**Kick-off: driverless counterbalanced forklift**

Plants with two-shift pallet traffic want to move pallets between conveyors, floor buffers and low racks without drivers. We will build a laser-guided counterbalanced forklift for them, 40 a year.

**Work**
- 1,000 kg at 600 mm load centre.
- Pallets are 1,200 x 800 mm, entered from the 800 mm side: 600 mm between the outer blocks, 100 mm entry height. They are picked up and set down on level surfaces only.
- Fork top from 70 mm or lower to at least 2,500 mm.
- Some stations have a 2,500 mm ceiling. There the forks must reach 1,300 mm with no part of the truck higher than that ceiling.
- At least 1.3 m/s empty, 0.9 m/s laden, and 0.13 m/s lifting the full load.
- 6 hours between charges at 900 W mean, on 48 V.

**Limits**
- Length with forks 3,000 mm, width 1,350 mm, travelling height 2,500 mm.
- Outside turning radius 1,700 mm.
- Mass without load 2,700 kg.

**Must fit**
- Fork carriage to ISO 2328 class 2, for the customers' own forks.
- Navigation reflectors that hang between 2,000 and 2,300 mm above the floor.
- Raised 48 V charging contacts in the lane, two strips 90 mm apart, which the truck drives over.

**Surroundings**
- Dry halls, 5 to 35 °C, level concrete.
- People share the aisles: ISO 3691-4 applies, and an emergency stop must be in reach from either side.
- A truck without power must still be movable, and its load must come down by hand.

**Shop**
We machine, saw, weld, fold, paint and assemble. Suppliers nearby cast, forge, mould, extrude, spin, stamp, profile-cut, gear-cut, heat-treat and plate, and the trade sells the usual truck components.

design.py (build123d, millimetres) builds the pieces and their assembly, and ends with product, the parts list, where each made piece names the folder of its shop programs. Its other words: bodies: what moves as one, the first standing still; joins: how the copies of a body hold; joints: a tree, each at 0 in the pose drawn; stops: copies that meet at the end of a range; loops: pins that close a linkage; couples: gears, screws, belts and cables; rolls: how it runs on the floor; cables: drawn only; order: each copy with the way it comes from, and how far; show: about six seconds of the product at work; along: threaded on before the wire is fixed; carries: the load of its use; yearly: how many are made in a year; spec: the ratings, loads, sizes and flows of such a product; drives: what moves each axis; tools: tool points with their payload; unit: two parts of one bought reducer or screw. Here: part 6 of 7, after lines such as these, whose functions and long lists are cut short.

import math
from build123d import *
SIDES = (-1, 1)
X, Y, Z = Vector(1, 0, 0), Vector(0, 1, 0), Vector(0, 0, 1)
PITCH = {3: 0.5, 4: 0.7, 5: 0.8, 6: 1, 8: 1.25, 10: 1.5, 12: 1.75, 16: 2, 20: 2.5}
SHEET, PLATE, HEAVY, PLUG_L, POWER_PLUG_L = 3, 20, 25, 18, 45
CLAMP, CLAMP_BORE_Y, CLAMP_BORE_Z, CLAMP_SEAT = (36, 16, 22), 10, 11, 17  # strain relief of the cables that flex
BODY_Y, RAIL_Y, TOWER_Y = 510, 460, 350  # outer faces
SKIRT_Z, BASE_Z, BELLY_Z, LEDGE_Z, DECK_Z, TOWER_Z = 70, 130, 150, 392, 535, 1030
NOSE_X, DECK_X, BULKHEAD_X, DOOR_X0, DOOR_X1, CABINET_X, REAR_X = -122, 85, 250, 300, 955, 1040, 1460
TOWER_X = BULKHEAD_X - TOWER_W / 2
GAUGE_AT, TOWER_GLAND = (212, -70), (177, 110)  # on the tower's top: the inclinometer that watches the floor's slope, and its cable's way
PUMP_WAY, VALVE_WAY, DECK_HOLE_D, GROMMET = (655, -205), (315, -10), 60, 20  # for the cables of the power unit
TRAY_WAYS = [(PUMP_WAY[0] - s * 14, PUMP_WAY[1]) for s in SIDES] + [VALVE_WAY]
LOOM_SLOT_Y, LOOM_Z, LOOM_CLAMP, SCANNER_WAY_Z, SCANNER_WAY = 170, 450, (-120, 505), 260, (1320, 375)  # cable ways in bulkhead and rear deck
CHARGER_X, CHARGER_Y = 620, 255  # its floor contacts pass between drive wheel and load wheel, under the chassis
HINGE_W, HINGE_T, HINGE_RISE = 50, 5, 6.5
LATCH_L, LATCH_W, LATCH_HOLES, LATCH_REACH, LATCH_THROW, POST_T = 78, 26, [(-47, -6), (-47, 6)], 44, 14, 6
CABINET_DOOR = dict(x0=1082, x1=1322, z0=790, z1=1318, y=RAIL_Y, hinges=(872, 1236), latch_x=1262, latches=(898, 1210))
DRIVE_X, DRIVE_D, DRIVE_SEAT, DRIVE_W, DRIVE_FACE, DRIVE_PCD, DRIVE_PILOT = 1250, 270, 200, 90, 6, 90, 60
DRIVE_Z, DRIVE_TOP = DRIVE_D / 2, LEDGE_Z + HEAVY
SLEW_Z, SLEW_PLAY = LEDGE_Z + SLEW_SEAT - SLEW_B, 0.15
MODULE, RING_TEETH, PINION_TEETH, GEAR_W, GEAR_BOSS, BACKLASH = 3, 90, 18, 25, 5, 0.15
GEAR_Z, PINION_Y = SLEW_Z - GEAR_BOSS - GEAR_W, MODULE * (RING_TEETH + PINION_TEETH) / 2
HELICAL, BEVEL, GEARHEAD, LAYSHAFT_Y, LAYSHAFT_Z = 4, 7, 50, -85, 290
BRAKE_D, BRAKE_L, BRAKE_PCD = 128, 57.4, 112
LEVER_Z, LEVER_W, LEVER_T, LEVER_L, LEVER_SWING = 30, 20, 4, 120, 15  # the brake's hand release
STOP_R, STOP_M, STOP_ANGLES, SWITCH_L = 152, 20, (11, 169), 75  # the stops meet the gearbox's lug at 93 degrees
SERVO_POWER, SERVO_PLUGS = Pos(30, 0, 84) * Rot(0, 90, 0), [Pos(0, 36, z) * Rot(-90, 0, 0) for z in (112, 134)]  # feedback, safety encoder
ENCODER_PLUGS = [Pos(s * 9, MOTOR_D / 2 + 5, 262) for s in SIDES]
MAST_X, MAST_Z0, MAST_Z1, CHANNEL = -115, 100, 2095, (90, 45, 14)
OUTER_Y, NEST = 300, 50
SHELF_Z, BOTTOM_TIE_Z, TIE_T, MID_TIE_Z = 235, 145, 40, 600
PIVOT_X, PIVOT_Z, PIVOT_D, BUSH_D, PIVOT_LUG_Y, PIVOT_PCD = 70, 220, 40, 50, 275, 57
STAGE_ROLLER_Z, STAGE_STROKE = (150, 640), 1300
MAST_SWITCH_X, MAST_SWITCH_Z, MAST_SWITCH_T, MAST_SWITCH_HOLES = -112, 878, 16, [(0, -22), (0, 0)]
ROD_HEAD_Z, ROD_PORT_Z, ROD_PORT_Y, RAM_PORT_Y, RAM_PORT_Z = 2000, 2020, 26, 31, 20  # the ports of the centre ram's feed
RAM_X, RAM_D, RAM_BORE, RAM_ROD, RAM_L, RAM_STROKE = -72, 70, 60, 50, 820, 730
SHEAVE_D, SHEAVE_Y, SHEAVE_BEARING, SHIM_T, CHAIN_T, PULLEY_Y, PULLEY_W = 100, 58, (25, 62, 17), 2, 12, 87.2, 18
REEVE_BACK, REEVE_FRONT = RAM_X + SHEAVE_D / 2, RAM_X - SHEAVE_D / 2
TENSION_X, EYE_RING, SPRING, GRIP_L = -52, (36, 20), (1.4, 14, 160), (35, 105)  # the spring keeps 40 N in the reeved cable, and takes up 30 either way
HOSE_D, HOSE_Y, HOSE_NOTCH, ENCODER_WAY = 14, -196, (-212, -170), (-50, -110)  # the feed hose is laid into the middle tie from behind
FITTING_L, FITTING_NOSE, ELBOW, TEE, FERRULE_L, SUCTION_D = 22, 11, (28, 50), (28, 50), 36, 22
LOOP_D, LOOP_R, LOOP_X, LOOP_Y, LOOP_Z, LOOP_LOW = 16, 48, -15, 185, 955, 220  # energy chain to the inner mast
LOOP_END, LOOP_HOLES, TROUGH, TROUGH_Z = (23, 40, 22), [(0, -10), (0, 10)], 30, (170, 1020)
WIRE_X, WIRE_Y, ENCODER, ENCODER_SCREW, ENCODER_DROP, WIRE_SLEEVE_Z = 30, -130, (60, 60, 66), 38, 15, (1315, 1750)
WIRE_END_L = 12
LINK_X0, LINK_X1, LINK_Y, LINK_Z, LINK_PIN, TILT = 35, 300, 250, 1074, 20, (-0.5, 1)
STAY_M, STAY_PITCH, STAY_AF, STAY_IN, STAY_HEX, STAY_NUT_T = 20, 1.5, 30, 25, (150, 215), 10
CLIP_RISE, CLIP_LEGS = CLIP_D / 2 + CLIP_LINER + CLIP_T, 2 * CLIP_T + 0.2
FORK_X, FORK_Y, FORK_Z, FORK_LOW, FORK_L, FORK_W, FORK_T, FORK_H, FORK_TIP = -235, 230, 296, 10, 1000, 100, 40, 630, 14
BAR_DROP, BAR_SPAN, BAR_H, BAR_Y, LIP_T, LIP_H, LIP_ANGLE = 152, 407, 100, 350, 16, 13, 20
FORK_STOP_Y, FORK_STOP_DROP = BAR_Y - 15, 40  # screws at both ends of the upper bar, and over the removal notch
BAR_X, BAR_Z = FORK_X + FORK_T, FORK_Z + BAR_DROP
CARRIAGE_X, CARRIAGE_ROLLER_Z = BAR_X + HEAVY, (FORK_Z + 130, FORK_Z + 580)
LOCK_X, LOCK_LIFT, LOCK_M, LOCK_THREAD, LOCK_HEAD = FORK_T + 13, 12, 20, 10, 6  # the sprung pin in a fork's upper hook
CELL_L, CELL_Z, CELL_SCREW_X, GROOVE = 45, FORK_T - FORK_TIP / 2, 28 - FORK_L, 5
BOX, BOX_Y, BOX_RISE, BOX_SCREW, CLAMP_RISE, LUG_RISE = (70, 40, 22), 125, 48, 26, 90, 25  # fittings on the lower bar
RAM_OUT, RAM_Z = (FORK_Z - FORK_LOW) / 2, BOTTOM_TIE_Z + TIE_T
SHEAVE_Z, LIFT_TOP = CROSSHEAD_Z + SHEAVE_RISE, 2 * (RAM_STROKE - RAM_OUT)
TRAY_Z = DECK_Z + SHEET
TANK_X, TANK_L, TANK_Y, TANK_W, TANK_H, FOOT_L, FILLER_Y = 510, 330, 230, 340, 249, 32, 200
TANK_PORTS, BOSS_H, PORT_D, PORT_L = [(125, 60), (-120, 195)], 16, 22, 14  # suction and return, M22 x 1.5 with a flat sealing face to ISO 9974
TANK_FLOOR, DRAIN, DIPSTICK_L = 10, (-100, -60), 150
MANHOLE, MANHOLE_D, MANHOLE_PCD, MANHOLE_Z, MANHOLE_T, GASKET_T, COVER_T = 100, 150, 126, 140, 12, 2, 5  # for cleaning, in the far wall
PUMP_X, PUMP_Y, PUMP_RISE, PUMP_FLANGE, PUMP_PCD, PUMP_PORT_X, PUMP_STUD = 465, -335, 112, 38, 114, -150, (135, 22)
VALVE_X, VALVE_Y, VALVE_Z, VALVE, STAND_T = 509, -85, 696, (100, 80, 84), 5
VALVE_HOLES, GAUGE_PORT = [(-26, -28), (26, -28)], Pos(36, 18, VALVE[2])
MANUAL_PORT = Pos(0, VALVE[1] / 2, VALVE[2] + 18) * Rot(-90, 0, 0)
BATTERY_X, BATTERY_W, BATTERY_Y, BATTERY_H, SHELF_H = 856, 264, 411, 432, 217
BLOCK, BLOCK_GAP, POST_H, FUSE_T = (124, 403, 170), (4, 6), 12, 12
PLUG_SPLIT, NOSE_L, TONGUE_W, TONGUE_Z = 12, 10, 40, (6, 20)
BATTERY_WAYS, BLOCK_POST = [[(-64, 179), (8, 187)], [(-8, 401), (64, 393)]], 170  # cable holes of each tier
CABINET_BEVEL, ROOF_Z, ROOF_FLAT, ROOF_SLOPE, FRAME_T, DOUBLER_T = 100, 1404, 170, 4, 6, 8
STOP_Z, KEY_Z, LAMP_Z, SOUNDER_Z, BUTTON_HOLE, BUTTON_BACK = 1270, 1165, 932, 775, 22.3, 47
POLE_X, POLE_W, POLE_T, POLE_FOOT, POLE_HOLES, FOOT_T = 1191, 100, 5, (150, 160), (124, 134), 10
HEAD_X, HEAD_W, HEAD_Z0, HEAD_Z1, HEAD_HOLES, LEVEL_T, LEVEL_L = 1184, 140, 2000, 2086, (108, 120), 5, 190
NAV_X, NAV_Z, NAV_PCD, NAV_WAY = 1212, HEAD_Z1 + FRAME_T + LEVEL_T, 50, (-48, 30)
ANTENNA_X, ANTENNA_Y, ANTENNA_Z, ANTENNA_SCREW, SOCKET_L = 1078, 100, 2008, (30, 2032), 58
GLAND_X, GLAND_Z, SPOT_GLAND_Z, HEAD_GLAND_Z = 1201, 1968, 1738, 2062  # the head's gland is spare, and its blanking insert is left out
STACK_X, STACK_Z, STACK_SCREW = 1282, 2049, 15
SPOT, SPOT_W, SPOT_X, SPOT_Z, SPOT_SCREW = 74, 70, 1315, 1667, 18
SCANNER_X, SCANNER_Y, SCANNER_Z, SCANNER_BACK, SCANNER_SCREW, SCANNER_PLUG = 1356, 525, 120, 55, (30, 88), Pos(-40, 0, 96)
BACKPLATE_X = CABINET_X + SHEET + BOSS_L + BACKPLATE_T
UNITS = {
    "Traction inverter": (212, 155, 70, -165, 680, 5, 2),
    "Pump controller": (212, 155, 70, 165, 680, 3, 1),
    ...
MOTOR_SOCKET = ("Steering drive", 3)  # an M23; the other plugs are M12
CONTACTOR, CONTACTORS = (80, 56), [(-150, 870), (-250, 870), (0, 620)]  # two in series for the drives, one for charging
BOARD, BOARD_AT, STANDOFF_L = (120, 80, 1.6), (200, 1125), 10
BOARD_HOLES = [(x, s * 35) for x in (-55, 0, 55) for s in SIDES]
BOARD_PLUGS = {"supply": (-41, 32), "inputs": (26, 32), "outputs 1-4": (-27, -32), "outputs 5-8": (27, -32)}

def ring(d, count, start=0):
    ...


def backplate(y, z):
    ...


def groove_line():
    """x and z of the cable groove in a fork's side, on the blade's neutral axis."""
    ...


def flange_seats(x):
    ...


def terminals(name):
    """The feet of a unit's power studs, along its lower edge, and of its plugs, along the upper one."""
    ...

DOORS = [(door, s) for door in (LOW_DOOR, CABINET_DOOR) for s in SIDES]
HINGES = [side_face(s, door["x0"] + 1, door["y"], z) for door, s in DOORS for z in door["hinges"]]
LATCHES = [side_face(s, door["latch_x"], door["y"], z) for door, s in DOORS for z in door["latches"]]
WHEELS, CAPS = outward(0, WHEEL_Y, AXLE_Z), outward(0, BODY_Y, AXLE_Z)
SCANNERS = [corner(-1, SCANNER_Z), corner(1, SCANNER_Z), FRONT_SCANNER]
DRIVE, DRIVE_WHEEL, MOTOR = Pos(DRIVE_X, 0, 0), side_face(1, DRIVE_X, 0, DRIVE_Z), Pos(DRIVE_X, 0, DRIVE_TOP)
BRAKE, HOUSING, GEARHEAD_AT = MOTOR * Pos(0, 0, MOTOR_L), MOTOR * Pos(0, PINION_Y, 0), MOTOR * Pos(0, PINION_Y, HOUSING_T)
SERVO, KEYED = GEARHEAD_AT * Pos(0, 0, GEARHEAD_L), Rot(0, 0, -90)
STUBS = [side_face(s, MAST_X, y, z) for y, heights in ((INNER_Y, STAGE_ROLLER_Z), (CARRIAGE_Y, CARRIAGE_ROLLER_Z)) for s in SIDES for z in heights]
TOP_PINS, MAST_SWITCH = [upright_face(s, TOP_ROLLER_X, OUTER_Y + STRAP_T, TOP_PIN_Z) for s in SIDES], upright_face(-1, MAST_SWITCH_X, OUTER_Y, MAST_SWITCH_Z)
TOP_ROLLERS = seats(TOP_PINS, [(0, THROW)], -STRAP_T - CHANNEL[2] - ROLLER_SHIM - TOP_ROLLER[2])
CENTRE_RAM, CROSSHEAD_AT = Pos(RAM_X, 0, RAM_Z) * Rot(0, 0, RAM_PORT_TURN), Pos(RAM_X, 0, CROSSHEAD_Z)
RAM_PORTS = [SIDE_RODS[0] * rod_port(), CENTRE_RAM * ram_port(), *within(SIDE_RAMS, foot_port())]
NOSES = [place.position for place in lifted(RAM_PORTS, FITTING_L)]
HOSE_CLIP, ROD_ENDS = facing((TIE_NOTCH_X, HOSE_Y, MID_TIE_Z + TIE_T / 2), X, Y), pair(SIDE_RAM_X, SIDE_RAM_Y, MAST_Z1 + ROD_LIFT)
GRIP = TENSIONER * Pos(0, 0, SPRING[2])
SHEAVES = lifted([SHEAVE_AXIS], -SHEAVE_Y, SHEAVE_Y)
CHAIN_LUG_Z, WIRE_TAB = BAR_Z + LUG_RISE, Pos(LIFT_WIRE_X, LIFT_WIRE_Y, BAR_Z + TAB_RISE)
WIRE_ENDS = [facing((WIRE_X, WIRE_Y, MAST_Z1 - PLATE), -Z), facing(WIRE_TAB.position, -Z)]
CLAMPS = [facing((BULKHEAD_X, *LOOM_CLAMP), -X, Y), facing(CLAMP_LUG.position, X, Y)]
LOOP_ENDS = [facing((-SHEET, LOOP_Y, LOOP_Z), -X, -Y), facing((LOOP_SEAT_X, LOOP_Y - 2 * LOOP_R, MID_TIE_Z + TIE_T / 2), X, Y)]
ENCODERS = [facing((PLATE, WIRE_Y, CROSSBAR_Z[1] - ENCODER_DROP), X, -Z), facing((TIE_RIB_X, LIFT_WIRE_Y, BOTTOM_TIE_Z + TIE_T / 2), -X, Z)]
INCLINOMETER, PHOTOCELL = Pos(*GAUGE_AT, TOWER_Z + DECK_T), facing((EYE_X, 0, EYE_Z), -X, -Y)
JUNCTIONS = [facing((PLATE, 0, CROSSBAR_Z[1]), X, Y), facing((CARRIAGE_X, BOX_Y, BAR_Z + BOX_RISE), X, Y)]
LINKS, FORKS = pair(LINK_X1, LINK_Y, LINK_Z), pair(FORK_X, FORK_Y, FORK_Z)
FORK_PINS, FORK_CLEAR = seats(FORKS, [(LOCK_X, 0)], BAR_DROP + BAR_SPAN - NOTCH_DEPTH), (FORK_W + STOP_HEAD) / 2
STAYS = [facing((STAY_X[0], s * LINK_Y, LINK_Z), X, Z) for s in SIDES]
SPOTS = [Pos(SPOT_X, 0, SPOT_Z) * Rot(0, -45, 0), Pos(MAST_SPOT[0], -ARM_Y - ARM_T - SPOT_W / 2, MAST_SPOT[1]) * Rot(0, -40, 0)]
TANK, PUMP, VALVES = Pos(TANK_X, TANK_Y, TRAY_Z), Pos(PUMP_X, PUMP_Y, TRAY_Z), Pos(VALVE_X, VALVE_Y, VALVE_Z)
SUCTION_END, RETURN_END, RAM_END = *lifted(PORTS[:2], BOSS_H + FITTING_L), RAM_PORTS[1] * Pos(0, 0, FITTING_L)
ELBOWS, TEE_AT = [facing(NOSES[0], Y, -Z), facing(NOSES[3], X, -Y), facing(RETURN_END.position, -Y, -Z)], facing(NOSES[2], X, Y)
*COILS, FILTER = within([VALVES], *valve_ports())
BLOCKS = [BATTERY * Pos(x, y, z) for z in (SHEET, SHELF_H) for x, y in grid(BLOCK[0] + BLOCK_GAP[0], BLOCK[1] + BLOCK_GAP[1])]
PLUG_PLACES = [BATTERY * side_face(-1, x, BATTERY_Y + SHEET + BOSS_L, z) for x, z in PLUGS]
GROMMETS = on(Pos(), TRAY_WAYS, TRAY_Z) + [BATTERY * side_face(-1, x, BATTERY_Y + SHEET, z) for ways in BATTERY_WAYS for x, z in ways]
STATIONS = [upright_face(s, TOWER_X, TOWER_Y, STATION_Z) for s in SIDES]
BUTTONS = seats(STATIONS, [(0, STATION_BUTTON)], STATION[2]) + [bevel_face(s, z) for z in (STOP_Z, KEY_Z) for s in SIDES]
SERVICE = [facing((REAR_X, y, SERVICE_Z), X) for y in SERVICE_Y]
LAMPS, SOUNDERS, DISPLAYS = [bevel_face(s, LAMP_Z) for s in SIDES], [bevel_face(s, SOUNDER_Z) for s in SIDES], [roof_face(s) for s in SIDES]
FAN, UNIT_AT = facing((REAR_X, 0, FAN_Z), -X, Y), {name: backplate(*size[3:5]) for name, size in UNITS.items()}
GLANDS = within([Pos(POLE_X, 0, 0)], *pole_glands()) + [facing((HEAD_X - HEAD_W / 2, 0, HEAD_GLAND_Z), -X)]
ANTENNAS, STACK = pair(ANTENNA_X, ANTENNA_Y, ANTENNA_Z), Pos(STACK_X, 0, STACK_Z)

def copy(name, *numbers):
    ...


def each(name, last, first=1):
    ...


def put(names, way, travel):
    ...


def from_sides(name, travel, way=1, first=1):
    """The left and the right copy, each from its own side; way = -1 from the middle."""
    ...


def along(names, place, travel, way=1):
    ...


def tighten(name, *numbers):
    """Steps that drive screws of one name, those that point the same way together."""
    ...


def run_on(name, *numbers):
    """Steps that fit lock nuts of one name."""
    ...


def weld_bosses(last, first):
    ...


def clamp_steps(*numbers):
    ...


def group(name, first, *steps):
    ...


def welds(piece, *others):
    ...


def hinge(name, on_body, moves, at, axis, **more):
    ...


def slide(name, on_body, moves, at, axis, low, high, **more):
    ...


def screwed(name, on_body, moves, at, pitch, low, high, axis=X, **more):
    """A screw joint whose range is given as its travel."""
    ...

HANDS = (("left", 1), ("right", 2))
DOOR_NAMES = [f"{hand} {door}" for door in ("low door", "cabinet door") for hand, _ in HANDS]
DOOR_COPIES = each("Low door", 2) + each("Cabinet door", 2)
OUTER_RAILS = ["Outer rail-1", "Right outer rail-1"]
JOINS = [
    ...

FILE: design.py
    *welds("Pole-1", "Pole foot-1", "Head floor-1"),
    *welds("Head-1", "Head floor-1", "Head flange-1"),
    *[[f"Load tyre-{k}", f"Load hub-{k}", "press"] for k in (1, 2)],
    ["Drive tyre-1", "Drive hub-1", "press"],
    *[[f"Wheel bearing outer ring-{k}", f"Load hub-{(k + 1) // 2}", "press"] for k in range(1, 5)],
    *[[f"Sheave bearing outer ring-{k}", f"Sheave-{(k + 1) // 2}", "press"] for k in range(1, 5)],
    *[[f"Pivot bush-{k}", f"Pivot bracket-{k}", "press"] for k in (1, 2)],
    *[[f"Pinion bearing {side} ring-{k}", seat, "press"] for side, seat in (("inner", "Steering pinion-1"), ("outer", "Pinion housing-1")) for k in (1, 2)],
    *[[f"Circlip-{k}", "Sheave pin-1", "snap"] for k in (1, 2)],
    ["Pinion circlip-1", "Steering pinion-1", "snap"],
    ["Cable spring-1", "Eye bolt-1", "linked"],
    ["Cable grip-1", "Cable spring-1", "linked"],
    *[[f"Grommet-{k}", "Unit tray-1" if k < 4 else "Battery end-1", "snap"] for k in range(1, 8)],
    ["Head grommet-1", "Levelling plate-1", "snap"],
    *[[f"{lens}-{k}", f"{lamp}-{k}", "glue"] for lens, lamp in (("Lamp lens", "Signal lamp"), ("Spotlight lens", "Spotlight")) for k in (1, 2)],  # bonded by the lamps' makers
    *[[f"Hold pad-{k}", "Battery shelf-1" if k < 3 else "Battery lid-1", "glue"] for k in range(1, 5)],
    *[[f"Post cap-{k}", f"Post screw-{k}", "press"] for k in range(1, 15)],
    *[[f"Fuse cap-{k}", f"Fuse screw-{k}", "press"] for k in (1, 2)],
    *[[f"Battery block-{k}", f"Battery side-{(k + 1) // 2}" if k < 5 else "Battery shelf-1", "rests"] for k in range(1, 9)],
]

STAY_TRAVEL = [round((LINK_Z - PIVOT_Z) * math.radians(lean) / 2, 1) for lean in TILT]  # of each thread
NUT_BACK = STAY_TRAVEL[1] + 1
SLACKED = {f"{hand} stay nut": -360 * NUT_BACK / STAY_PITCH for hand, _ in HANDS}

JOINTS = [
    hinge("steer", "frame", "swivel", (DRIVE_X, 0, SLEW_Z), Z, range=[-90, 90]),
    hinge("traction", "swivel", "drive wheel", (DRIVE_X, 0, DRIVE_Z), -Y),
    hinge("layshaft", "swivel", "layshaft", (DRIVE_X, LAYSHAFT_Y, LAYSHAFT_Z), Z),
    hinge("traction rotor", "frame", "traction rotor", (DRIVE_X, 0, DRIVE_TOP), Z),
    hinge("pinion", "frame", "pinion", (DRIVE_X, PINION_Y, DRIVE_TOP), Z),
    hinge("steering rotor", "frame", "steering rotor", SERVO.position, Z),
    *[hinge(f"{hand} wheel", "frame", f"{hand} wheel", WHEELS[k - 1].position, -Y) for hand, k in HANDS],
    hinge("brake release", "frame", "brake lever", (BRAKE * Pos(0, 0, LEVER_Z)).position, X, range=[0, LEVER_SWING], holds_by=["Brake body-1", "Brake lever-1"]),
    screwed("lowering knob", "frame", "lowering knob", (VALVES * MANUAL_PORT).position, PITCH[6], 0, 2, axis=Y, holds_by=["Lowering valve-1", "Lowering knob-1"]),
    hinge("tilt", "frame", "mast", (PIVOT_X, 0, PIVOT_Z), Y, range=list(TILT), holds_by=["Stay clevis-1", "Stay screw-1"], after=SLACKED),
    *[joint for hand, k in HANDS for joint in (
        hinge(f"{hand} clevis", "frame", f"{hand} clevis", LINKS[k - 1].position, Y, range=[-1, 1]),
        screwed(f"{hand} stay screw", f"{hand} clevis", f"{hand} stay screw", STAYS[k - 1].position, STAY_PITCH, *STAY_TRAVEL, holds_by=[f"Stay clevis-{k}", f"Stay screw-{k}"]),
        screwed(f"{hand} stay eye", f"{hand} stay screw", f"{hand} stay eye", STAYS[k - 1].position, -STAY_PITCH, *STAY_TRAVEL, holds_by=[f"Stay nut-{k}", f"Stay eye-{k}"]),
        screwed(f"{hand} stay nut", f"{hand} stay screw", f"{hand} stay nut", STAYS[k - 1].position, -STAY_PITCH, 0, NUT_BACK),
    )],
    slide("stage", "mast", "inner mast", (MAST_X, 0, STAGE_ROLLER_Z[1]), Z, 0, STAGE_STROKE, after={"lift": LIFT_TOP}),
    slide("ram", "inner mast", "ram", (RAM_X, 0, RAM_Z + RAM_L), Z, -RAM_OUT, LIFT_TOP / 2),
    slide("lift", "inner mast", "carriage", (MAST_X, 0, CARRIAGE_ROLLER_Z[0]), Z, -2 * RAM_OUT, LIFT_TOP),
    *[slide(f"{hand} fork", "carriage", f"{hand} fork", (BAR_X, SIDES[k - 1] * FORK_Y, BAR_Z + BAR_SPAN), Y * SIDES[k - 1], FORK_CLEAR - FORK_Y,
        FORK_STOP_Y - FORK_CLEAR - FORK_Y, holds_by=[f"Fork pin-{k}", "Upper bar-1"], after={f"{hand} fork pin": LOCK_LIFT}) for hand, k in HANDS],
    *[slide(f"{hand} fork pin", f"{hand} fork", f"{hand} fork pin", FORK_PINS[k - 1].position, Z, 0, LOCK_LIFT, holds_by=[f"Pin guide-{k}", f"Fork pin-{k}"])
        for hand, k in HANDS],
    *[hinge(f"{hand} sheave", "ram", f"{hand} sheave", SHEAVES[k - 1].position, Y) for hand, k in HANDS],
    hinge("cable pulley", "ram", "cable pulley", (RAM_X, PULLEY_Y, SHEAVE_Z), Y),
    *[hinge(f"roller {k + 1}", "inner mast" if k < 4 else "carriage", f"roller {k + 1}", stub.position, Y) for k, stub in enumerate(STUBS)],
    *[hinge(f"{hand} top roller", "mast", f"{hand} top roller", TOP_ROLLERS[k - 1].position, Y) for hand, k in HANDS],
    *[slide(f"battery plug {k}", "frame", f"battery plug {k}", PLUG_PLACES[k - 1].position, Z, 0, 2 * NOSE_L, comes_out=True) for k in (1, 2)],
    *[slide(f"latch {k + 1}", DOOR_NAMES[k // 2], f"latch {k + 1}", latch.position, -X, 0, LATCH_THROW, holds_by=[f"Latch case-{k + 1}", f"Latch bolt-{k + 1}"])
        for k, latch in enumerate(LATCHES)],
    *[
        hinge(name, "frame", name, (HINGES[2 * k] * Pos(0, 0, HINGE_RISE)).position, Z * DOORS[k][1], range=[0, 110],
            holds_by="hand", after={f"latch {2 * k + n}": LATCH_THROW for n in (1, 2)})
        for k, name in enumerate(DOOR_NAMES)
    ],
]


def wheel_steps(k, s):
    rings = lambda n: [f"Wheel bearing outer ring-{n}", f"Wheel bearing inner ring-{n}"]
    return [
        group(f"wheel {k}", f"Load hub-{k}", put(f"Load tyre-{k}", Y * s, 140), put(rings(2 * k - 1), Y * -s, 70),
            put(f"Bearing spacer-{k}", Y * s, 90), put(rings(2 * k), Y * s, 70),
              put(f"Axle spacer-{2 * k - 1}", Y * -s, 40), put(f"Axle spacer-{2 * k}", Y * s, 40)),
        put(f"@wheel {k}", -Z, 400), put(f"Axle-{k}", Y * s, 190), put(f"Axle cap-{k}", Y * s, 20),
    ]


def roller_steps(numbers):
    return [step for k in numbers for step in (along(f"Roller shim-{k}", STUBS[k - 1], 30), along([f"Roller-{k}", f"Roller inner ring-{k}"], STUBS[k - 1], 30),
        along(f"Thrust pad-{k}", STUBS[k - 1], 10), *tighten("Pad screw", k))]


def top_roller_steps(k, s):
    """The roller and its rings are let down between rail and guide bar, and pinned from outside."""
    return [put(f"Top pad-{k}", Z, 110), put([f"Top roller-{k}", f"Top roller inner ring-{k}"], Z, 110), put(f"Top shim-{k}", Z, 110), put(f"Top pin-{k}", Y * s, 70)]


def sheave_steps(k, s):
    rings = lambda n: [f"Sheave bearing outer ring-{n}", f"Sheave bearing inner ring-{n}"]
    return [
        put(f"Shim-{k + 2}", Y * s, 70),
        group(f"sheave {k}", f"Sheave-{k}", put(rings(2 * k - 1), -Y, 25), put(f"Shim-{k}", Y, 25), put(rings(2 * k), Y, 25)),
        put(f"@sheave {k}", Y * s, 70),
    ]


def stay_steps(k, s):
    """The stay is screwed together, let down between lugs and over ear, and pinned."""
    return [
        group(f"stay {k}", f"Stay screw-{k}", put(f"Stay nut-{k}", -X, 45), put([f"Stay eye-{k}", f"Eye ball-{k}"], -X, 35), put(f"Stay clevis-{k}", X, 35),
            *tighten("Pinch screw", k), *run_on("Pinch nut", k)),
        put(f"@stay {k}", Z, 80),
        group(f"eye pin {k}", f"Eye pin-{k}", put(f"Pin flag-{k}", Y * s, 15)), put(f"@eye pin {k}", Y * s, 70), *tighten("Keeper screw", k),
        put(f"Clevis pin-{k}", Y * -s, 70), put(f"Clevis washer-{k}", Y * s, 20), put(f"Split pin-{k}", Z, 40),
    ]


def pinion_steps():
    """The lower bearing goes onto the pinion first, and into the housing by a split shim on its outer ring; the upper one is pressed on both rings at once."""
    rings = lambda n: [f"Pinion bearing outer ring-{n}", f"Pinion bearing inner ring-{n}"]
    return [
        group("pinion unit", "Pinion housing-1", group("pinion shaft", "Steering pinion-1", put(rings(1), Z, 65)), put("@pinion shaft", -Z, 65),
            put(rings(2), Z, 35), put("Pinion circlip-1", Z, 20)),
        put("@pinion unit", Z, 90),
    ]


def anchor_steps(*numbers):
    return [step for k in numbers for step in (group(f"anchor {k}", f"Chain anchor-{k}", put(f"Anchor nut-{2 * k - 1}", -Z, 80)),
        put(f"@anchor {k}", Z, 70), put(f"Anchor nut-{2 * k}", -Z, 45))]


def scanner_parts(k):
    return [f"Safety scanner-{k}", f"Scanner hood-{k}", f"Scanner display-{k}"]


def button_steps(k):
    parts = [f"Stop button-{k}", f"Stop head-{k}"] if k < 5 else [f"Key switch-{k - 4}", f"Switch key-{k - 4}"]
    return [along(f"Legend plate-{k}", BUTTONS[k - 1], 10), along(parts, BUTTONS[k - 1], 55), along(f"Button nut-{k}", BUTTONS[k - 1], 50, -1)]

def door_steps(k):
    """The bolts are hooked behind the post, then the hinges are laid on."""
    door, s = DOORS[k]
    way, two, four = Y * s, (2 * k + 1, 2 * k + 2), range(4 * k + 1, 4 * k + 5)
    return [
        group(DOOR_NAMES[k], DOOR_COPIES[k], *[put([f"Latch case-{n}", f"Latch bolt-{n}"], -way, 15) for n in two], *tighten("Latch screw", *four),
              *[put([f"Hinge fixed leaf-{n}", f"Hinge door leaf-{n}"], way, 20) for n in two], *tighten("Door screw", *four), *run_on("Door nut", *four)),
        {"put": [f"@{DOOR_NAMES[k]}"], "turn": {"at": [door["x1"] - 2, s * (door["y"] - SHEET), 0], "axis": [0, 0, -s], "angle": 1},
            "path": [[-7, 0, 0], [0, s * 40, 0]]},
        *tighten("Hinge screw", *four), *(run_on("Hinge nut", *[n - 8 for n in four]) if door is CABINET_DOOR else []),
    ]


ORDER = [
    # chassis
    {"put": ["Rear base-1"]}, put("Rear bulkhead-1", Z, 50), put(each("Drive wall", 2), Z, 260), put(each("Skirt tab", 2), Z, 260),
    put("Rear deck-1", Z, 50), put("Belly plate-1", -X, 50), put("Front bulkhead-1", -X, 50),
    put(each("Pivot lug", 2), -X, 50), put(each("Upright", 2), -X, 250), put(each("Fender", 2), Z, 750),
    *from_sides("Cheek", 50), put(each("Side rail", 2), Z, 400), put(each("Sill", 2), Z, 200),
    *from_sides("Low post", 30), put("Deck-1", Z, 550), put("Tower web-1", Z, 100), put("Tower top-1", Z, 30), put(each("Tilt ear", 2), X, 50),
    put(each("Cabinet lug", 6), Z, 40), put(each("Long counterweight", 2), X, 500), put(each("Counterweight", 2), X, 500),
    put("Ballast block-1", X, 500), put("Ballast block-2", X, 500), *tighten("Weight screw"),
    *wheel_steps(1, -1), *wheel_steps(2, 1), *tighten("Cap screw"), *tighten("Axle screw"), *clamp_steps(1),
    put("Inclinometer-1", Z, 20), *tighten("Gauge screw"), put("Gland-5", Z, 15),
    # drive unit
    group(
        "drive unit", ["Gearbox case-1", "Gearbox input-1", "Gearbox layshaft-1", "Gearbox output-1"],
        group("drive wheel", "Drive hub-1", put("Drive tyre-1", Y, 100)), put("@drive wheel", Y, 140), *tighten("Wheel screw"),
        put("Ring gear-1", Z, 60), put(["Slewing outer ring-1", "Slewing inner ring-1"], Z, 40), *tighten("Inner ring screw"),
        group("steering", "Drive plate-1", *pinion_steps(), put(["Gearhead case-1", "Gearhead output-1", "Gearhead input-1"], Z, 50), *tighten("Gearhead screw"),
              put(["Steering stator-1", "Steering rotor-1"], Z, 40), *tighten("Servo screw"), put("Home switch-1", Z, 60),
              put("Switch nut-1", Z, 30), put("Switch nut-2", -Z, 30)),
        put("@steering", Z, 80), *tighten("Outer ring screw"), *tighten("Steering stop"),
        put(["Traction stator-1", "Traction rotor-1", "Traction encoder-1"], Z, 330), *tighten("Motor screw"),
        put(["Brake body-1", "Brake disc-1", "Brake lever-1"], Z, 50), *tighten("Brake screw"),
    ),
    put("@drive unit", Z, 560), *tighten("Drive bolt"),
    put(each("Deck weight", 2), Z, 400), put(each("Deck weight", 4, 3), Z, 280), *tighten("Deck weight screw"),
    # skirts and scanners
    *from_sides("Side skirt", 20), put("Recess wall-1", X, 70), put("Rear skirt-1", X, 220), *tighten("Skirt screw"),
    *[step for k in (1, 2) for step in (group(f"scanner {k}", scanner_parts(k), put(f"Scanner bracket-{k}", (-1, 3 - 2 * k, 0), 20),
        *tighten("Scanner screw", 2 * k - 1, 2 * k)), put(f"@scanner {k}", (1, 2 * k - 3, 0), 200))],
    group("scanner 3", scanner_parts(3), put("Scanner plate-1", X, 130), *tighten("Front scanner screw")), put("@scanner 3", -X, 400),
    *tighten("Bracket screw"), *tighten("Skid screw"),
    put(each("Scanner guard", 2), -Z, 70), *tighten("Guard screw"),
    put(["Charging collector-1", *each("Collector shoe", 2)], -Z, 150), *tighten("Collector screw"),
    # mast
    group(
        "mast", OUTER_RAILS, *from_sides("Pivot bracket", 30), put(each("Ram shelf", 2), X, 200), put("Crossbar-1", X, 110),
        *from_sides("Mast strap", 30), *from_sides("Mast strap", 30, first=3), *from_sides("Top strap", 30),
        put(["Sensor crossbar-1", "Crossbar-2", "Top crossbar-1"], X, 110), put(each("Tilt lug", 4), X, 70), put("Trough-1", -X, 170),
        *from_sides("Pivot bush", 35), put("Loop end-1", -X, 35), *tighten("Loop screw", 1, 2),
        group("mast lamp", ["Spotlight-2", "Spotlight lens-2"], put("Lamp arm-1", Y, 20),
            *tighten("Spotlight screw", 3)), put("@mast lamp", -Y, 30), *tighten("Arm screw"),
        *[put([f"Side barrel-{k}", f"Side rod-{k}"], Z, 2000) for k in (1, 2)], *tighten("Barrel foot screw"), *tighten("Barrel lug screw"),
        put(copy("Hose fitting", 5, 6), X, 20), put(["Hose tee-1", "Hose elbow-2"], X, 20), put(each("Rod seat", 2), Z, 30),
        group(
            "inner mast", each("Inner rail", 2), put(["Bottom tie-1", "Middle tie-1", "Top tie-1"], X, 70), *from_sides("Guide bar", 20),
            *[along(f"Roller stub-{k}", STUBS[k - 1], 20) for k in range(1, 5)], *roller_steps(range(1, 5)),
            put(["Centre barrel-1", "Centre ram-1"], Z, 1950), *tighten("Ram screw"), *anchor_steps(1, 2),
            along("Hose fitting-4", RAM_PORTS[1], 25), put("Loop end-2", X, 35), *tighten("Loop screw", 3, 4), put("Wire end-1", -Z, 10),
            along("Hose end-1", RAM_END, 20), put(["Hose clip-1", "Clip liner-1"], X, 40), *tighten("Clip screw"), put("Eye bolt-1", Z, 20),
            {"put": ["Cable spring-1"], "in_place": "threaded"}, {"put": ["Cable grip-1"], "in_place": "threaded"},
            group("crosshead", "Crosshead-1", put("Sheave pin-1", Y, 130), *sheave_steps(1, -1), *sheave_steps(2, 1),
                put("Shim-5", Y, 30), put("Cable pulley-1", Y, 30), *from_sides("Circlip", 10),
                  put("Sheave guard-1", Z, 50), *tighten("Sheave guard screw")),
            {"put": ["@crosshead"], "path": [[0, 0, 30], [-160, 0, 0]]}, *tighten("Crosshead screw"),
            group("carriage", each("Carriage plate", 2), put(["Upper bar-1", "Lower bar-1"], -X, 30), put(each("Chain lug", 2), X, 100),
                put("Photocell arm-1", -Z, 40), put(["Wire tab-1", "Clamp lug-1"], X, 60), put("Wire end-2", -Z, 10),
                *[along(f"Roller stub-{k}", STUBS[k - 1], 20) for k in range(5, 9)],
                  *roller_steps(range(5, 9)), *anchor_steps(3, 4), put("Junction box-2", X, 100), *tighten("Sensor screw", 3, 4),
                  *clamp_steps(2), put("Pallet photocell-1", -X, 20), *tighten("Photocell screw")),
            put("@carriage", -Z, 820), *tighten("Carriage stop"), put("Wire encoder-2", -X, 80), *tighten("Encoder screw", 3, 4),
        ),
        put("@inner mast", Z, 2020), put(each("Rod washer", 2), Z, 10), *tighten("Rod screw"),
        *[{"put": [name], "path": [[0, -70 * s, 0], [-200, 0, 0]]} for name, s in zip(("Hose fitting-3", "Port plug-2"), SIDES)],
        {"put": ["Hose elbow-1"], "path": [[0, 70, 0], [-200, 0, 0]]},
        *top_roller_steps(1, -1), *top_roller_steps(2, 1), *tighten("Top pin screw"),
        put(["Mast switch-1", "Switch head-1"], -Y, 25), *tighten("Switch screw"), put(["Wire encoder-1", "Junction box-1"], X, 110),
        *tighten("Encoder screw", 1, 2), *tighten("Sensor screw", 1, 2), put(each("Wire sleeve", 2), X, 60),
    ),
    put("@mast", -X, 260), *from_sides("Pivot pin", 80, -1), *tighten("Pivot screw"), *from_sides("Grease nipple", 15, -1),
    *stay_steps(1, -1), *stay_steps(2, 1),
    *from_sides("Fork", 190), *tighten("Fork stop"), *[put([f"Pin guide-{k}", f"Fork pin-{k}"], Z, 90) for k in (1, 2)],
    put(each("Tip photocell", 2), -X, 55), *tighten("Cell screw"),
    # power unit
    {"put": ["Unit tray-1"], "path": [[0, 0, 20], [0, -1000, 0]]}, put(each("Grommet", 3), Z, 10),
    group("tank", "Tank shell-1", put("Tank front-1", -Y, 20), put("Port boss-5", Y, 20), put("Tank back-1", Y, 20), put("Tank lid-1", Z, 20),
        put(each("Port boss", 2), -Y, 40), put("Port boss-3", Z, 20), put("Port boss-4", -Z, 20), put("Manhole ring-1", Y, 40),
        {"put": ["Suction strainer-1"], "path": [[0, 20, 0], [-TANK_PORTS[0][0], 0, MANHOLE_Z - TANK_PORTS[0][1]], [0, TANK_W, 0]]},
        put("Manhole gasket-1", Y, 30), put("Manhole cover-1", Y, 30), *tighten("Cover screw"),
        put(each("Hose fitting", 2), -Y, 20), put(["Suction end-1", "Hose elbow-3"], -Y, 20), put("Port plug-1", -Z, 20), put("Filler cap-1", Z, DIPSTICK_L + 10)),
    put("@tank", Z, 600), *tighten("Tank screw"),
    group("pump", ["Pump motor-1", "Pump bell-1", "Gear pump-1"],
        *[{"put": [f"Flange screw-{k}"], "path": [[-55, 0, 0], [0, seat.position.Y, 0]]} for k, seat in enumerate(flange_seats(0), 1)]),
    {"put": ["@pump"], "path": [[0, 0, 100], [0, -600, 0]]}, *tighten("Pump screw"),
    put("Valve stand-1", Z, 600), *tighten("Stand screw"),
    group("valves", "Valve block-1", put(each("Valve coil", 3), -X, 20), put("Oil filter-1", X, 20), put("Pressure sensor-1", Z, 60),
        put(["Lowering valve-1", "Lowering knob-1"], Y, 20)),
    put("@valves", Z, 450), *tighten("Valve screw"), *run_on("Valve nut"),
    *[step for k in (1, 2) for step in (group(f"button box {k}", f"Button box-{k}", *button_steps(k)), along(f"@button box {k}", STATIONS[k - 1], 180))],
    *tighten("Box screw"),
    # cabinet and pole
    group(
        "cabinet", "Cabinet shell-1", put("Floor frame-1", -Z, 20), *from_sides("Cabinet post", 30, -1), put(each("Panel strip", 2), -X, 20),
        group("cabinet wall", "Cabinet wall-1", *weld_bosses(4, 1)), put("@cabinet wall", -X, 30),
        group("roof", "Cabinet roof-1", put("Roof doubler-1", -Z, 40)), put("@roof", Z, 40),
        *[step for k in range(3, 7) for step in button_steps(k)],
        put(["Reset button-1", "Reset cap-1"], X, 55), put("Pendant socket-1", X, 55), put(each("Button nut", 8, 7), -X, 50),
        *[along([f"Signal lamp-{k}", f"Lamp lens-{k}"], LAMPS[k - 1], 20) for k in (1, 2)],
        *[along(f"Sounder-{k}", SOUNDERS[k - 1], 20) for k in (1, 2)], *tighten("Bezel screw"),
        put(each("Display", 2), Z, 30), *tighten("Display screw"), *run_on("Bezel nut"),
        group("backplate", "Backplate-1", put([f"{name}-1" for name in UNITS] + each("Contactor", 3), X, 20), *tighten("Unit screw"),
            put(each("Standoff", len(BOARD_HOLES)), X, 20), put("Output board-1", X, 90), *tighten("Board screw")),
        put("@backplate", X, 420), *tighten("Backplate screw"),
    ),
    put("@cabinet", Z, 760), *tighten("Cabinet screw"),  # four from outside, two through the rear opening
    group("rear panel", "Rear panel-1", put("Filter fan-1", -X, 20), *tighten("Fan screw"), *run_on("Fan nut")),
    put("@rear panel", X, 40), *tighten("Panel screw"),
    group(
        "pole", "Pole-1", put("Pole foot-1", -Z, 20), put("Head floor-1", Z, 20), put("Head-1", Z, 20), put("Head flange-1", Z, 20),
        *[along(f"Gland-{k + 1}", gland, 30) for k, gland in enumerate(GLANDS)], *tighten("Tie screw"),
        put("Antenna bracket-1", -X, 30), put("Spot bracket-1", X, 30), *tighten("Head screw"),
        put(["Spotlight-1", "Spotlight lens-1"], X, 80), *tighten("Spotlight screw", 1, 2),
        *[put([f"Antenna-{k}", f"Antenna socket-{k}"], Z, 100) for k in (1, 2)], put(each("Antenna nut", 2), -Z, 60),
        put(["Stack light-1", *each("Stack lens", 3)], X, 130), *tighten("Stack screw"),
        group("navigation", "Levelling plate-1", put("Head grommet-1", Z, 12), put(["Navigation scanner-1", "Navigation window-1"], Z, 20),
            *tighten("Navigation screw")), put("@navigation", Z, 70), *tighten("Levelling screw"),
    ),
    put("@pole", Z, 30), *tighten("Pole screw"),
    *[step for k in range(4) for step in door_steps(k)],
    # battery
    put("Battery tray-1", Z, 900),
    group(
        "battery", "Battery side-1", put("Battery side-2", X, 20), *from_sides("Battery end", 20), *weld_bosses(16, 13),
        put(each("Battery block", 4), Z, 440), put("String fuse-1", Z, 10), *tighten("Fuse screw", 1), *tighten("Post screw", *range(1, 8)),
        put(["Fuse cap-1", *each("Post cap", 7)], Z, 40),
        group("shelf", "Battery shelf-1", *weld_bosses(8, 5), put(each("Hold pad", 2), -Z, 40)), put("@shelf", Z, 270), *tighten("Case screw", 1, 2, 3, 4),
        put(each("Battery block", 8, 5), Z, 220), put("String fuse-2", Z, 10), *tighten("Fuse screw", 2), *tighten("Post screw", *range(8, 15)),
        put(["Fuse cap-2", *each("Post cap", 14, 8)], Z, 40),
        group("lid", "Battery lid-1", *weld_bosses(12, 9), put(each("Hold pad", 4, 3), -Z, 40)), put("@lid", Z, 60), *tighten("Case screw", 5, 6, 7, 8),
        put(each("Grommet", 7, 4), -Y, 10),
    ),
    put("@battery", Z, 900), *tighten("Battery screw"), *[put([f"Battery socket-{k}", f"Battery plug-{k}", f"Plug handle-{k}"], -Y, 120) for k in (1, 2)],
    *tighten("Plug screw"),
]

# ---------------------------------------------------------------- cables and hoses

RUBBER, GREY, ORANGE, RED, YELLOW = "black rubber", "grey plastic", "#e07020 plastic", "#b02018 plastic", "#e6bd12 plastic"


def cable(d, finish, *stretches, bend=0):
    """A cable through corners, each rounded to bend or 4 d. A body's name stands before the corners that it holds; the first of them is a wide, slack bend."""
    body, bodies, points = "frame", [], []
    for item in stretches:
        if isinstance(item, str):
            body = item
        else:
            bodies.append(body)
            points.append(Vector(item))
    legs = [b - a for a, b in zip(points, points[1:])]
    radii = [bend or (4 if a == b else 10) * d for a, b in zip(bodies, bodies[1:])]
    wanted = [0, *[r * math.tan(math.radians(a.get_angle(b)) / 2) for r, a, b in zip(radii, legs, legs[1:])], 0]
    room = [min(1, (leg.length - 0.5) / (a + b + 1e-6)) for leg, a, b in zip(legs, wanted, wanted[1:])]
    cuts = [cut * min(before, after) for cut, before, after in zip(wanted, [1] + room, room + [1])]
    ends = [(bodies[k], point, leg.normalized()) for k, leg in enumerate(legs)
        for point in (points[k] + leg.normalized() * cuts[k], points[k + 1] - leg.normalized() * cuts[k + 1])]
    return {"d": d, "finish": finish, "through": [[body, [round(v, 2) for v in point], [round(v, 4) for v in way]] for body, point, way in ends]}


def taut(d, finish, *ends):
    """A straight or wrapped run through (body, point, direction)."""
    return {"d": d, "finish": finish, "through": [[body, list(point), list(way)] for body, point, way in ends]}


def over_sheave(d, finish, start, way, low_front):
    """From the inner mast up to the top of a sheave, and on from there down to the carriage."""
    y = start.Y
    top = ("ram", (RAM_X, y, SHEAVE_Z + SHEAVE_D / 2), -X)
    return [
        taut(d, finish, ("inner mast", start, way), ("ram", (REEVE_BACK, y, SHEAVE_Z), Z), top),
        taut(d, finish, top, ("ram", (REEVE_FRONT, y, SHEAVE_Z), -Z), ("carriage", (REEVE_FRONT, y, low_front), -Z)),
    ]


def at(place, x=0, y=0, z=0):
    return (place * Pos(x, y, z)).position


def to(**coordinates):
    """A move that sets some of x, y and z and keeps the others."""
    return coordinates


def run(start, *moves):
    """Corners from start; each move is a point, or comes from to()."""
    corners = [Vector(start)]
    for move in moves:
        corners.append(Vector(*[move.get(k, v) for k, v in zip("xyz", corners[-1])]) if isinstance(move, dict) else Vector(move))
    return corners


def stud(name, k):
    return at(UNIT_AT[name] * terminals(name)[0][k], z=8)


def contact(k, end):
    """The lower (-1) or upper (1) stud of a contactor."""
    return at(backplate(*CONTACTORS[k]), y=14 * end, z=66)


def into_plug(name, k, clear=30):
    """The last two corners of a cable that ends in a unit's plug."""
    place, length = UNIT_AT[name] * terminals(name)[1][k], POWER_PLUG_L if (name, k) == MOTOR_SOCKET else PLUG_L
    return [at(place, z=length + clear), at(place, z=length)]


def to_rail(*corners, y):
    """On from corners to the front of the terminal rail."""
    return run(*corners, to(y=y, z=RAIL.Z), to(x=RAIL.X))


def lane(s, n, z, above=False):
    """Lane n of a loom: from height z along one edge of the backplate, and into the terminal rail from below or above."""
    side, level = 1 if above else -1, n // 5
    start = (BACKPLATE_X + 7 + 8 * (n % 5), s * (335 - 10 * level), z)
    return run(start, to(z=RAIL.Z + side * (46 + 9 * level)), to(y=s * (200 - 10.5 * n)), to(z=RAIL.Z + side * 20))


def under_deck(s, n):
    """Through the cabinet's wall into lane n."""
    corners = lane(s, n, 500 - 10 * n)
    return [corners[0] - X * 100, *corners]


def from_tower(s, n, y):
    """Through a slot in the front bulkhead, and on under the deck."""
    return [(BULKHEAD_X + 80, y, LOOM_Z), *under_deck(s, n)]


def chains_and_wires():
    for s in SIDES:  # leaf chains BL434, 33 kN each, drawn as round cords
        yield from over_sheave(CHAIN_T, "steel", Vector(REEVE_BACK, s * SHEAVE_Y, MID_TIE_Z + TIE_T + 45), Z, CHAIN_LUG_Z + HEAVY + 45)
    # Above its lower sleeve the first draw wire is a fixed extension
    joints = [("inner mast", (WIRE_X, WIRE_Y, z), Z) for z in WIRE_SLEEVE_Z]
    ends = [("mast", (WIRE_X, WIRE_Y, ENCODERS[0].position.Z + ENCODER[0] / 2), Z), *joints, ("inner mast", at(WIRE_ENDS[0], z=WIRE_END_L), Z)]
    for lower, upper in zip(ends, ends[1:]):
        yield taut(1, "steel", lower, upper)
    yield taut(1, "steel", ("inner mast", at(ENCODERS[1], ENCODER[0] / 2, 0, ENCODER[2] / 2), Z), ("carriage", at(WIRE_ENDS[1], z=WIRE_END_L), Z))


def hoses():
    """Suction, pressure, return and lift; between the side rams; from the hollow rod to the centre ram."""
    rod_head, right_foot, back = (at(elbow, ELBOW[1], 0, ELBOW[0]) for elbow in ELBOWS)
    feed, clip = at(TEE_AT, z=TEE[1]), at(HOSE_CLIP, z=CLIP_RISE)
    yield cable(SUCTION_D, RUBBER, *run(SUCTION_END.position, to(y=-160), to(x=PUMP_X + PUMP_PORT_X, z=TRAY_Z + PUMP_RISE + 6), to(y=PUMP_Y + 50)))
    yield cable(16, RUBBER, *run(at(PUMP, PUMP_PORT_X, 0, PUMP_RISE + 62), to(z=772), (VALVE_X - 14, -200, VALVE_Z + 28), to(y=VALVE_Y - VALVE[1] / 2 - 7)))
    yield cable(HOSE_D, RUBBER, *run(at(VALVES, -20, 22), to(z=620), to(x=back.X, y=back.Y), back))
    yield cable(HOSE_D, RUBBER, *run(at(VALVES, 20, 22), to(z=614), to(x=TOWER_X), (150, feed.Y, 520)), "mast", feed + X * 85, feed, bend=70)
    yield cable(HOSE_D, RUBBER, "mast", at(TEE_AT, TEE[0], 0, TEE[0]), right_foot)
    yield cable(HOSE_D, RUBBER, "inner mast", *run(rod_head, rod_head - Z * 60, clip + Z * 150, clip - Z * 100, at(CENTRE_RAM, y=HOSE_Y, z=RAM_PORT_Z), NOSES[1]), bend=75)


def battery_leads():
    """For each tier: the links between its four blocks, its leads to the connector, and those from there to fuse and inverter."""
    for k, connector in enumerate(place.position for place in PLUG_PLACES[::-1]):
        z = BLOCKS[4 * k].position.Z + BLOCK[2] + 6
        post = lambda sx, sy, end: Vector(BATTERY_X + sx * (BLOCK[0] + BLOCK_GAP[0]) / 2, sy * ((BLOCK[1] + BLOCK_GAP[1]) / 2 + end * BLOCK_POST), z)
        yield cable(9, RUBBER, post(-1, 1, 1), post(1, 1, 1))
        for s, hole, finish, drop in zip(SIDES, GROMMETS[3 + 2 * k :], (RUBBER, ORANGE)[:: 1 - 2 * k], (54, 38)[:: 1 - 2 * k]):
            yield cable(9, RUBBER, post(s, -1, -1), post(s, 1, -1))
            mouth, start = connector + (s * (2 * k - 1) * 12, -13, -42), post(s, -1, 1) + Z * FUSE_T * (finish == ORANGE)
            inside = [to(x=hole.position.X, z=hole.position.Z)] if abs(hole.position.X - start.X) > 20 else [at(hole, z=-18)]
            yield cable(9, finish, *run(start, *inside, at(hole, z=42), to(z=mouth.Z - drop), mouth - Z * drop, mouth), bend=27)
        for s, end in zip(SIDES, (stud("Fuse", 0), stud("Traction inverter", 1))):
            x, y, z, down = connector.X, connector.Y - 13 + 6 * s, connector.Z, CABINET_X - 36 + 14 * k
            top = [(x + 25, y, z + 30), (x + 75, y, z + 86), (down - 40, y, z + 70), (down, y, z - 40)] if k else [(x + 27, y, z + 22), (down, y, z + 22)]
            rise = [to(x=end.X + 13 * (1 - k), y=-305), to(z=end.Z)] if s < 0 else [to(y=-300), to(x=end.X, y=-220 - 45 * k)]
            first, *rest = run(*top, (down, y + 50, DECK_Z), to(z=436 + 26 * k + 6.5 * s), *rise, end)
            yield cable(11, RUBBER, f"battery plug {2 - k}", first, "frame", *rest, bend=70)


def drive_supply():
    """From the fuse through both contactors to inverter and pump controller; the two charging leads; by way of the rail to steering drive and converter."""
    plus, minus, pump_minus, pump_plus = stud("Traction inverter", 0), stud("Traction inverter", 1), stud("Pump controller", 0), stud("Pump controller", 1)
    yield cable(14, RED, stud("Fuse", 1), contact(0, -1) - Z * 40, contact(0, -1))
    yield cable(14, RED, contact(0, 1), contact(1, 1))
    yield cable(14, RED, contact(1, -1), plus + Z * 160, plus)
    yield cable(12, RED, *run(plus, to(y=-215, z=712), to(y=pump_plus.Y), pump_plus))
    yield cable(12, RUBBER, *run(minus, to(z=680), to(y=pump_minus.Y), pump_minus))
    for s, finish, end in zip(SIDES, (RED, RUBBER), (contact(2, -1), pump_minus)):
        yield cable(12, finish, *run((CHARGER_X, CHARGER_Y + s * 10, BELLY_Z), to(z=435), to(x=CABINET_X - 40, y=s * 85), to(x=end.X), to(y=end.Y, z=520), end))
    yield cable(12, RED, *run(contact(2, 1), to(x=contact(2, 1).X - 2, z=stud("Fuse", 1).Z), stud("Fuse", 1)))
    for finish, start, out, y in ((RED, stud("Fuse", 1), 75, -180), (RED, contact(1, -1), 25, -195), (RUBBER, pump_minus, 55, 90)):
        yield cable(5, finish, *to_rail(start, start + X * out, y=y))
    for name, ends in FEEDS.items():
        for k, y in enumerate(ends):
            yield cable(5, (RED, RUBBER)[k % 2], *to_rail(stud(name, k), stud(name, k) + X * 80, y=y))


def motor_leads():
    for k in range(3):
        yield cable(10, ORANGE, *run(stud("Traction inverter", 4 - k), to(z=550 - 16 * k), to(x=DRIVE_X + 25 * (k - 1), y=-95), to(z=DRIVE_TOP + 220)))
    yield cable(6, GREY, *run(at(MOTOR * ENCODER_PLUGS[0], z=PLUG_L), to(z=790), to(x=1175, y=0), *into_plug("Traction inverter", 1)))
    yield cable(5, GREY, *run(at(BRAKE, 0, BRAKE_D / 2, 40), to(y=100), to(x=DRIVE_X - 30, y=200), *lane(1, 7, 700)))
    power, feedback = into_plug(*MOTOR_SOCKET, 60), into_plug("Steering drive", 2, 45)
    yield cable(11, ORANGE, *run(*[at(SERVO * SERVO_POWER, z=POWER_PLUG_L + out) for out in (0, 55)], to(y=power[0].Y, z=power[0].Z), *power))
    yield cable(6, GREY, *run(at(SERVO * SERVO_PLUGS[0], z=PLUG_L), to(y=258), to(z=feedback[0].Z - 20), *feedback))
    for k, start in enumerate(([at(MOTOR * ENCODER_PLUGS[1], z=PLUG_L)], [at(SERVO * SERVO_PLUGS[1], z=PLUG_L + out) for out in (0, 26)])):
        end = into_plug("Safety controller", k + 2, 70)
        yield cable(6, YELLOW, *run(*start, to(z=820), (end[0].X, end[0].Y, 960), *end))
    for k, s in enumerate(SIDES):
        start, end = at(PUMP, PUMP_STUD[0], s * PUMP_STUD[1], PUMP_RISE + 76), stud("Pump controller", k + 1)
        yield cable(12, RUBBER, *run(start, to(x=675), (*TRAY_WAYS[k], 620), to(z=470 + 8 * s), to(x=CABINET_X - 60, y=end.Y), to(x=end.X), end))


def backplate_wiring():
    for place, y in zip(CONTACTORS, (-150, -208, 0)):
        coil = backplate(*place)
        yield cable(4, GREY, *to_rail(at(coil, y=CONTACTOR[1] / 2 - 2, z=48), at(coil, y=52, z=48), at(coil, y=60, z=92), y=y))
    for name, ends in PATCHES.items():
        for k, y in ends.items():
            yield cable(7, GREY, *to_rail(*into_plug(name, k)[::-1], y=y))
    yield cable(6, GREY, *into_plug("Vehicle controller", 1)[::-1], *into_plug("Radio", 0, 40))
    for (u, v), y in zip(BOARD_PLUGS.values(), (152, 198, 164, 208)):
        yield cable(7, GREY, *to_rail(*[at(backplate(*BOARD_AT), u, v, z) for z in (STANDOFF_L + BOARD[2], 105 + v / 2)], y=y))


def chassis_wiring():
    """Stop buttons, keys, scanners, lamps, sounders and displays of both sides; then valves, pressure sensor, home switch, fan, inclinometer, reset and pendant."""
    high, low = LOOM_TOP, CABINET_DOOR["z0"] - 50
    for k, s in enumerate(SIDES):
        slot = s * (LOOM_SLOT_Y + 55)
        yield cable(6, GREY, *run(at(BUTTONS[k], z=-BUTTON_BACK), to(y=s * (TOWER_Y - 50)), to(y=slot, z=LOOM_Z)), *from_tower(s, 0, slot))
        yield cable(7, RUBBER, *run(at(SCANNERS[k] * SCANNER_PLUG, z=PLUG_L), to(z=290), (SCANNER_WAY[0], s * SCANNER_WAY[1], 330), to(z=675)),
            *lane(s, 4, 675))
        for place, back, turn, z, n in ((SOUNDERS[k], 0, 30, low - 15, 8), (LAMPS[k], 0, 50, low, 9),
            (BUTTONS[k + 2], BUTTON_BACK, 25, high, 3), (BUTTONS[k + 4], BUTTON_BACK, 45, high - 12, 4)):
            yield cable(5, GREY, *run(at(place, z=-back), at(place, z=-back - turn), to(z=z)), *lane(s, n, z, z > RAIL.Z))
        yield cable(6, GREY, *run(DISPLAYS[k].position, to(z=high + 14)), *lane(s, 0, high + 14, True))
    yield cable(7, RUBBER, *run(at(SCANNERS[2] * SCANNER_PLUG, z=PLUG_L), to(z=SCANNER_WAY_Z), to(x=BULKHEAD_X + 70)), *under_deck(-1, 2))
    gauge = run(at(VALVES * GAUGE_PORT, z=38 + PLUG_L), to(z=860), to(x=VALVE_WAY[0] + 30, y=VALVE_WAY[1]))
    for n, start, (dx, dy) in zip((1, 2, 3, 5), [[at(coil, 0, 22, 42), at(coil, 0, 22, 95)] for coil in COILS] + [gauge], ring(7.5, 4, 180)):
        yield cable(5, RUBBER, *run(*start, (VALVE_WAY[0] + dx, VALVE_WAY[1] + dy, 680), to(z=500 - 10 * n)), *under_deck(1, n))
    yield cable(5, GREY, *run((DRIVE_X, -STOP_R, GEAR_Z + GEAR_W + 2 + SWITCH_L), to(z=480)), *lane(-1, 5, 560))
    yield cable(4, GREY, *run(at(FAN, 60, 0, 12), to(y=100), to(z=690), to(x=1400, y=310)), *lane(1, 6, 690))
    level = run(at(INCLINOMETER, TOWER_GLAND[0] - GAUGE_AT[0] + 8, 25, BOX[2] / 2), to(y=20), to(x=TOWER_GLAND[0], y=TOWER_GLAND[1] - 40, z=TOWER_Z + 60))
    yield cable(5, RUBBER, *run(*level, to(y=TOWER_GLAND[1]), to(z=900), (215, -200, 700), to(z=LOOM_Z)), *from_tower(-1, 3, -200))
    for place, n, z in zip(SERVICE, (2, 5), (high - 24, high - 36)):
        yield cable(6, GREY, *run(at(place, z=-BUTTON_BACK), at(place, z=-BUTTON_BACK - 40), (REAR_X - 160, place.position.Y, z)), *lane(1, n, z, True))


def pole_wiring():
    for k, s in enumerate(SIDES):
        loop = run(at(ANTENNAS[k], z=-SOCKET_L), to(z=1880), to(x=GLAND_X - 10), (GLAND_X, s * 95, GLAND_Z), to(y=s * 74), to(y=s * 42), to(y=s * 20))
        yield cable(4, RUBBER, *run(*loop, to(z=LOOM_TOP), *into_plug("Radio", k + 1)), bend=45)
    down = run((NAV_X - 43, 16, NAV_Z + 22), to(x=HEAD_X + NAV_WAY[0], y=NAV_WAY[1]), to(z=HEAD_Z1 - 30), (POLE_X - 22, 0, HEAD_Z0 + 20), to(z=LOOM_TOP - 30))
    yield cable(6, ORANGE, *down, *into_plug("Vehicle controller", 0, 70), bend=18)
    yield cable(5, GREY, *run((HEAD_X + HEAD_W / 2, 0, STACK_Z), to(x=POLE_X), to(z=LOOM_TOP)), *lane(-1, 1, LOOM_TOP, True))
    yield cable(4, RUBBER, *run(at(SPOTS[0], -8, 0, SPOT / 2 - 8), to(z=SPOT_GLAND_Z), to(x=POLE_X + 24), to(z=LOOM_TOP)), *lane(1, 1, LOOM_TOP, True), bend=20)


def through(k, side, z=0):
    """A point on the axis of a clamp's wide (-1) or narrow (1) bore, z above the clamp."""
    return at(CLAMPS[k], side * CLAMP_BORE_Y, 0, CLAMP_BORE_Z) + Z * z


def mast_wiring():
    """The loom to the mast's junction box, and from there to sensors and spotlight and, in the energy chain, to the inner mast."""
    box = at(JUNCTIONS[0], z=BOX[2] / 2)
    socket = lambda y: box + (0, y, BOX[1] / 2)
    yield cable(8, RUBBER, "mast", socket(0), box + Z * 110, "frame", *run(through(0, -1, 200), to(z=LOOM_Z)), *from_tower(-1, 1, through(0, -1).Y))
    yield cable(5, GREY, "mast", box - Y * BOX[0] / 2, at(ENCODERS[0], -ENCODER_DROP, ENCODER[1] / 2, BOX[2] / 2))
    up = run(socket(-20), to(z=670), to(x=10, y=-90), to(y=6 - OUTER_Y), to(x=-6, z=730), to(z=MAST_Z1 - 33))
    yield cable(4, RUBBER, "mast", *run(*up, to(y=SPOTS[1].position.Y), to(x=62, z=2030), at(SPOTS[1], SPOT / 2, 0, 20)))
    switch = at(MAST_SWITCH, 0, -34, MAST_SWITCH_T / 2)
    yield cable(5, RUBBER, "mast", *run(socket(-10), to(z=720), to(x=48, y=-60), to(y=switch.Y), to(x=switch.X), switch))
    # The links of the energy chain are drawn as one round sleeve over its two cables
    fixed, moving = (end.position - Z * LOOP_END[1] / 2 for end in LOOP_ENDS)
    loop = lambda x: ["mast", (x, fixed.Y, LOOP_LOW), "inner mast", (x, moving.Y, LOOP_LOW)]
    yield cable(LOOP_D, "black plastic", "mast", (LOOP_X, fixed.Y, fixed.Z), *loop(LOOP_X), (LOOP_X, moving.Y, moving.Z), bend=LOOP_R)
    encoder = at(ENCODERS[1], ENCODER[0] / 2, 0, 10)
    to_encoder = [to(x=-8, z=740), to(y=-70), (*ENCODER_WAY, 740), to(z=330), encoder + Z * 45, encoder]
    to_grip = [(-20, 150, 740), at(GRIP, y=65, z=GRIP_L[0] - 25), at(GRIP, z=GRIP_L[0] - 25), at(GRIP, z=GRIP_L[0])]  # a slack bight
    for d, x, y, back, over, end in ((5, LOOP_X + 4.5, 24, 30, 1050, to_encoder), (8, LOOP_X - 3, 12, 42, 1062, to_grip)):
        feed = run(socket(y), to(z=680), (back, fixed.Y, 880), to(z=over), to(x=x))
        yield cable(d, RUBBER, "mast", *feed, *loop(x), *run((x, moving.Y, 670), *end), bend=LOOP_R)

def carriage_wiring():
    box, clamp = at(JUNCTIONS[1], z=BOX[2] / 2), through(1, -1, CLAMP[1] / 2)
    socket = lambda y: box + (0, y, -BOX[1] / 2)
    yield from over_sheave(8, RUBBER, at(GRIP, z=GRIP_L[0]), at(GRIP, z=1) - GRIP.position, clamp.Z)
    yield cable(8, RUBBER, "carriage", *run(clamp, to(z=BAR_Z - 20), to(x=box.X, y=BOX_Y + 26), socket(26)))
    yield cable(4, RUBBER, "carriage", *run(at(PHOTOCELL, -18, 0, 8), to(y=BOX_Y - 50), to(x=box.X + 4, y=BOX_Y - 12), socket(-12) + X * 4))
    for (hand, _), fork, s in zip(HANDS, FORKS, SIDES):  # each hangs in a bight, so that its fork can be moved
        groove = [at(fork, x, (FORK_W - GROOVE) / 2, z) for x, z in groove_line()]
        tip = run(at(fork, CELL_L + 2 - FORK_L, 0, CELL_Z), to(x=groove[0].X), *groove)
        yield cable(4, RUBBER, f"{hand} fork", *tip, "carriage", *run((BAR_X + 18, BOX_Y + 14 * s - 12, FORK_Z + 20), to(x=box.X, z=BAR_Z - 40), socket(14 * s - 12)), bend=14)


LOOM_TOP = ROOF_Z - 60
RAIL = at(UNIT_AT["Terminal rail"], z=UNITS["Terminal rail"][2])
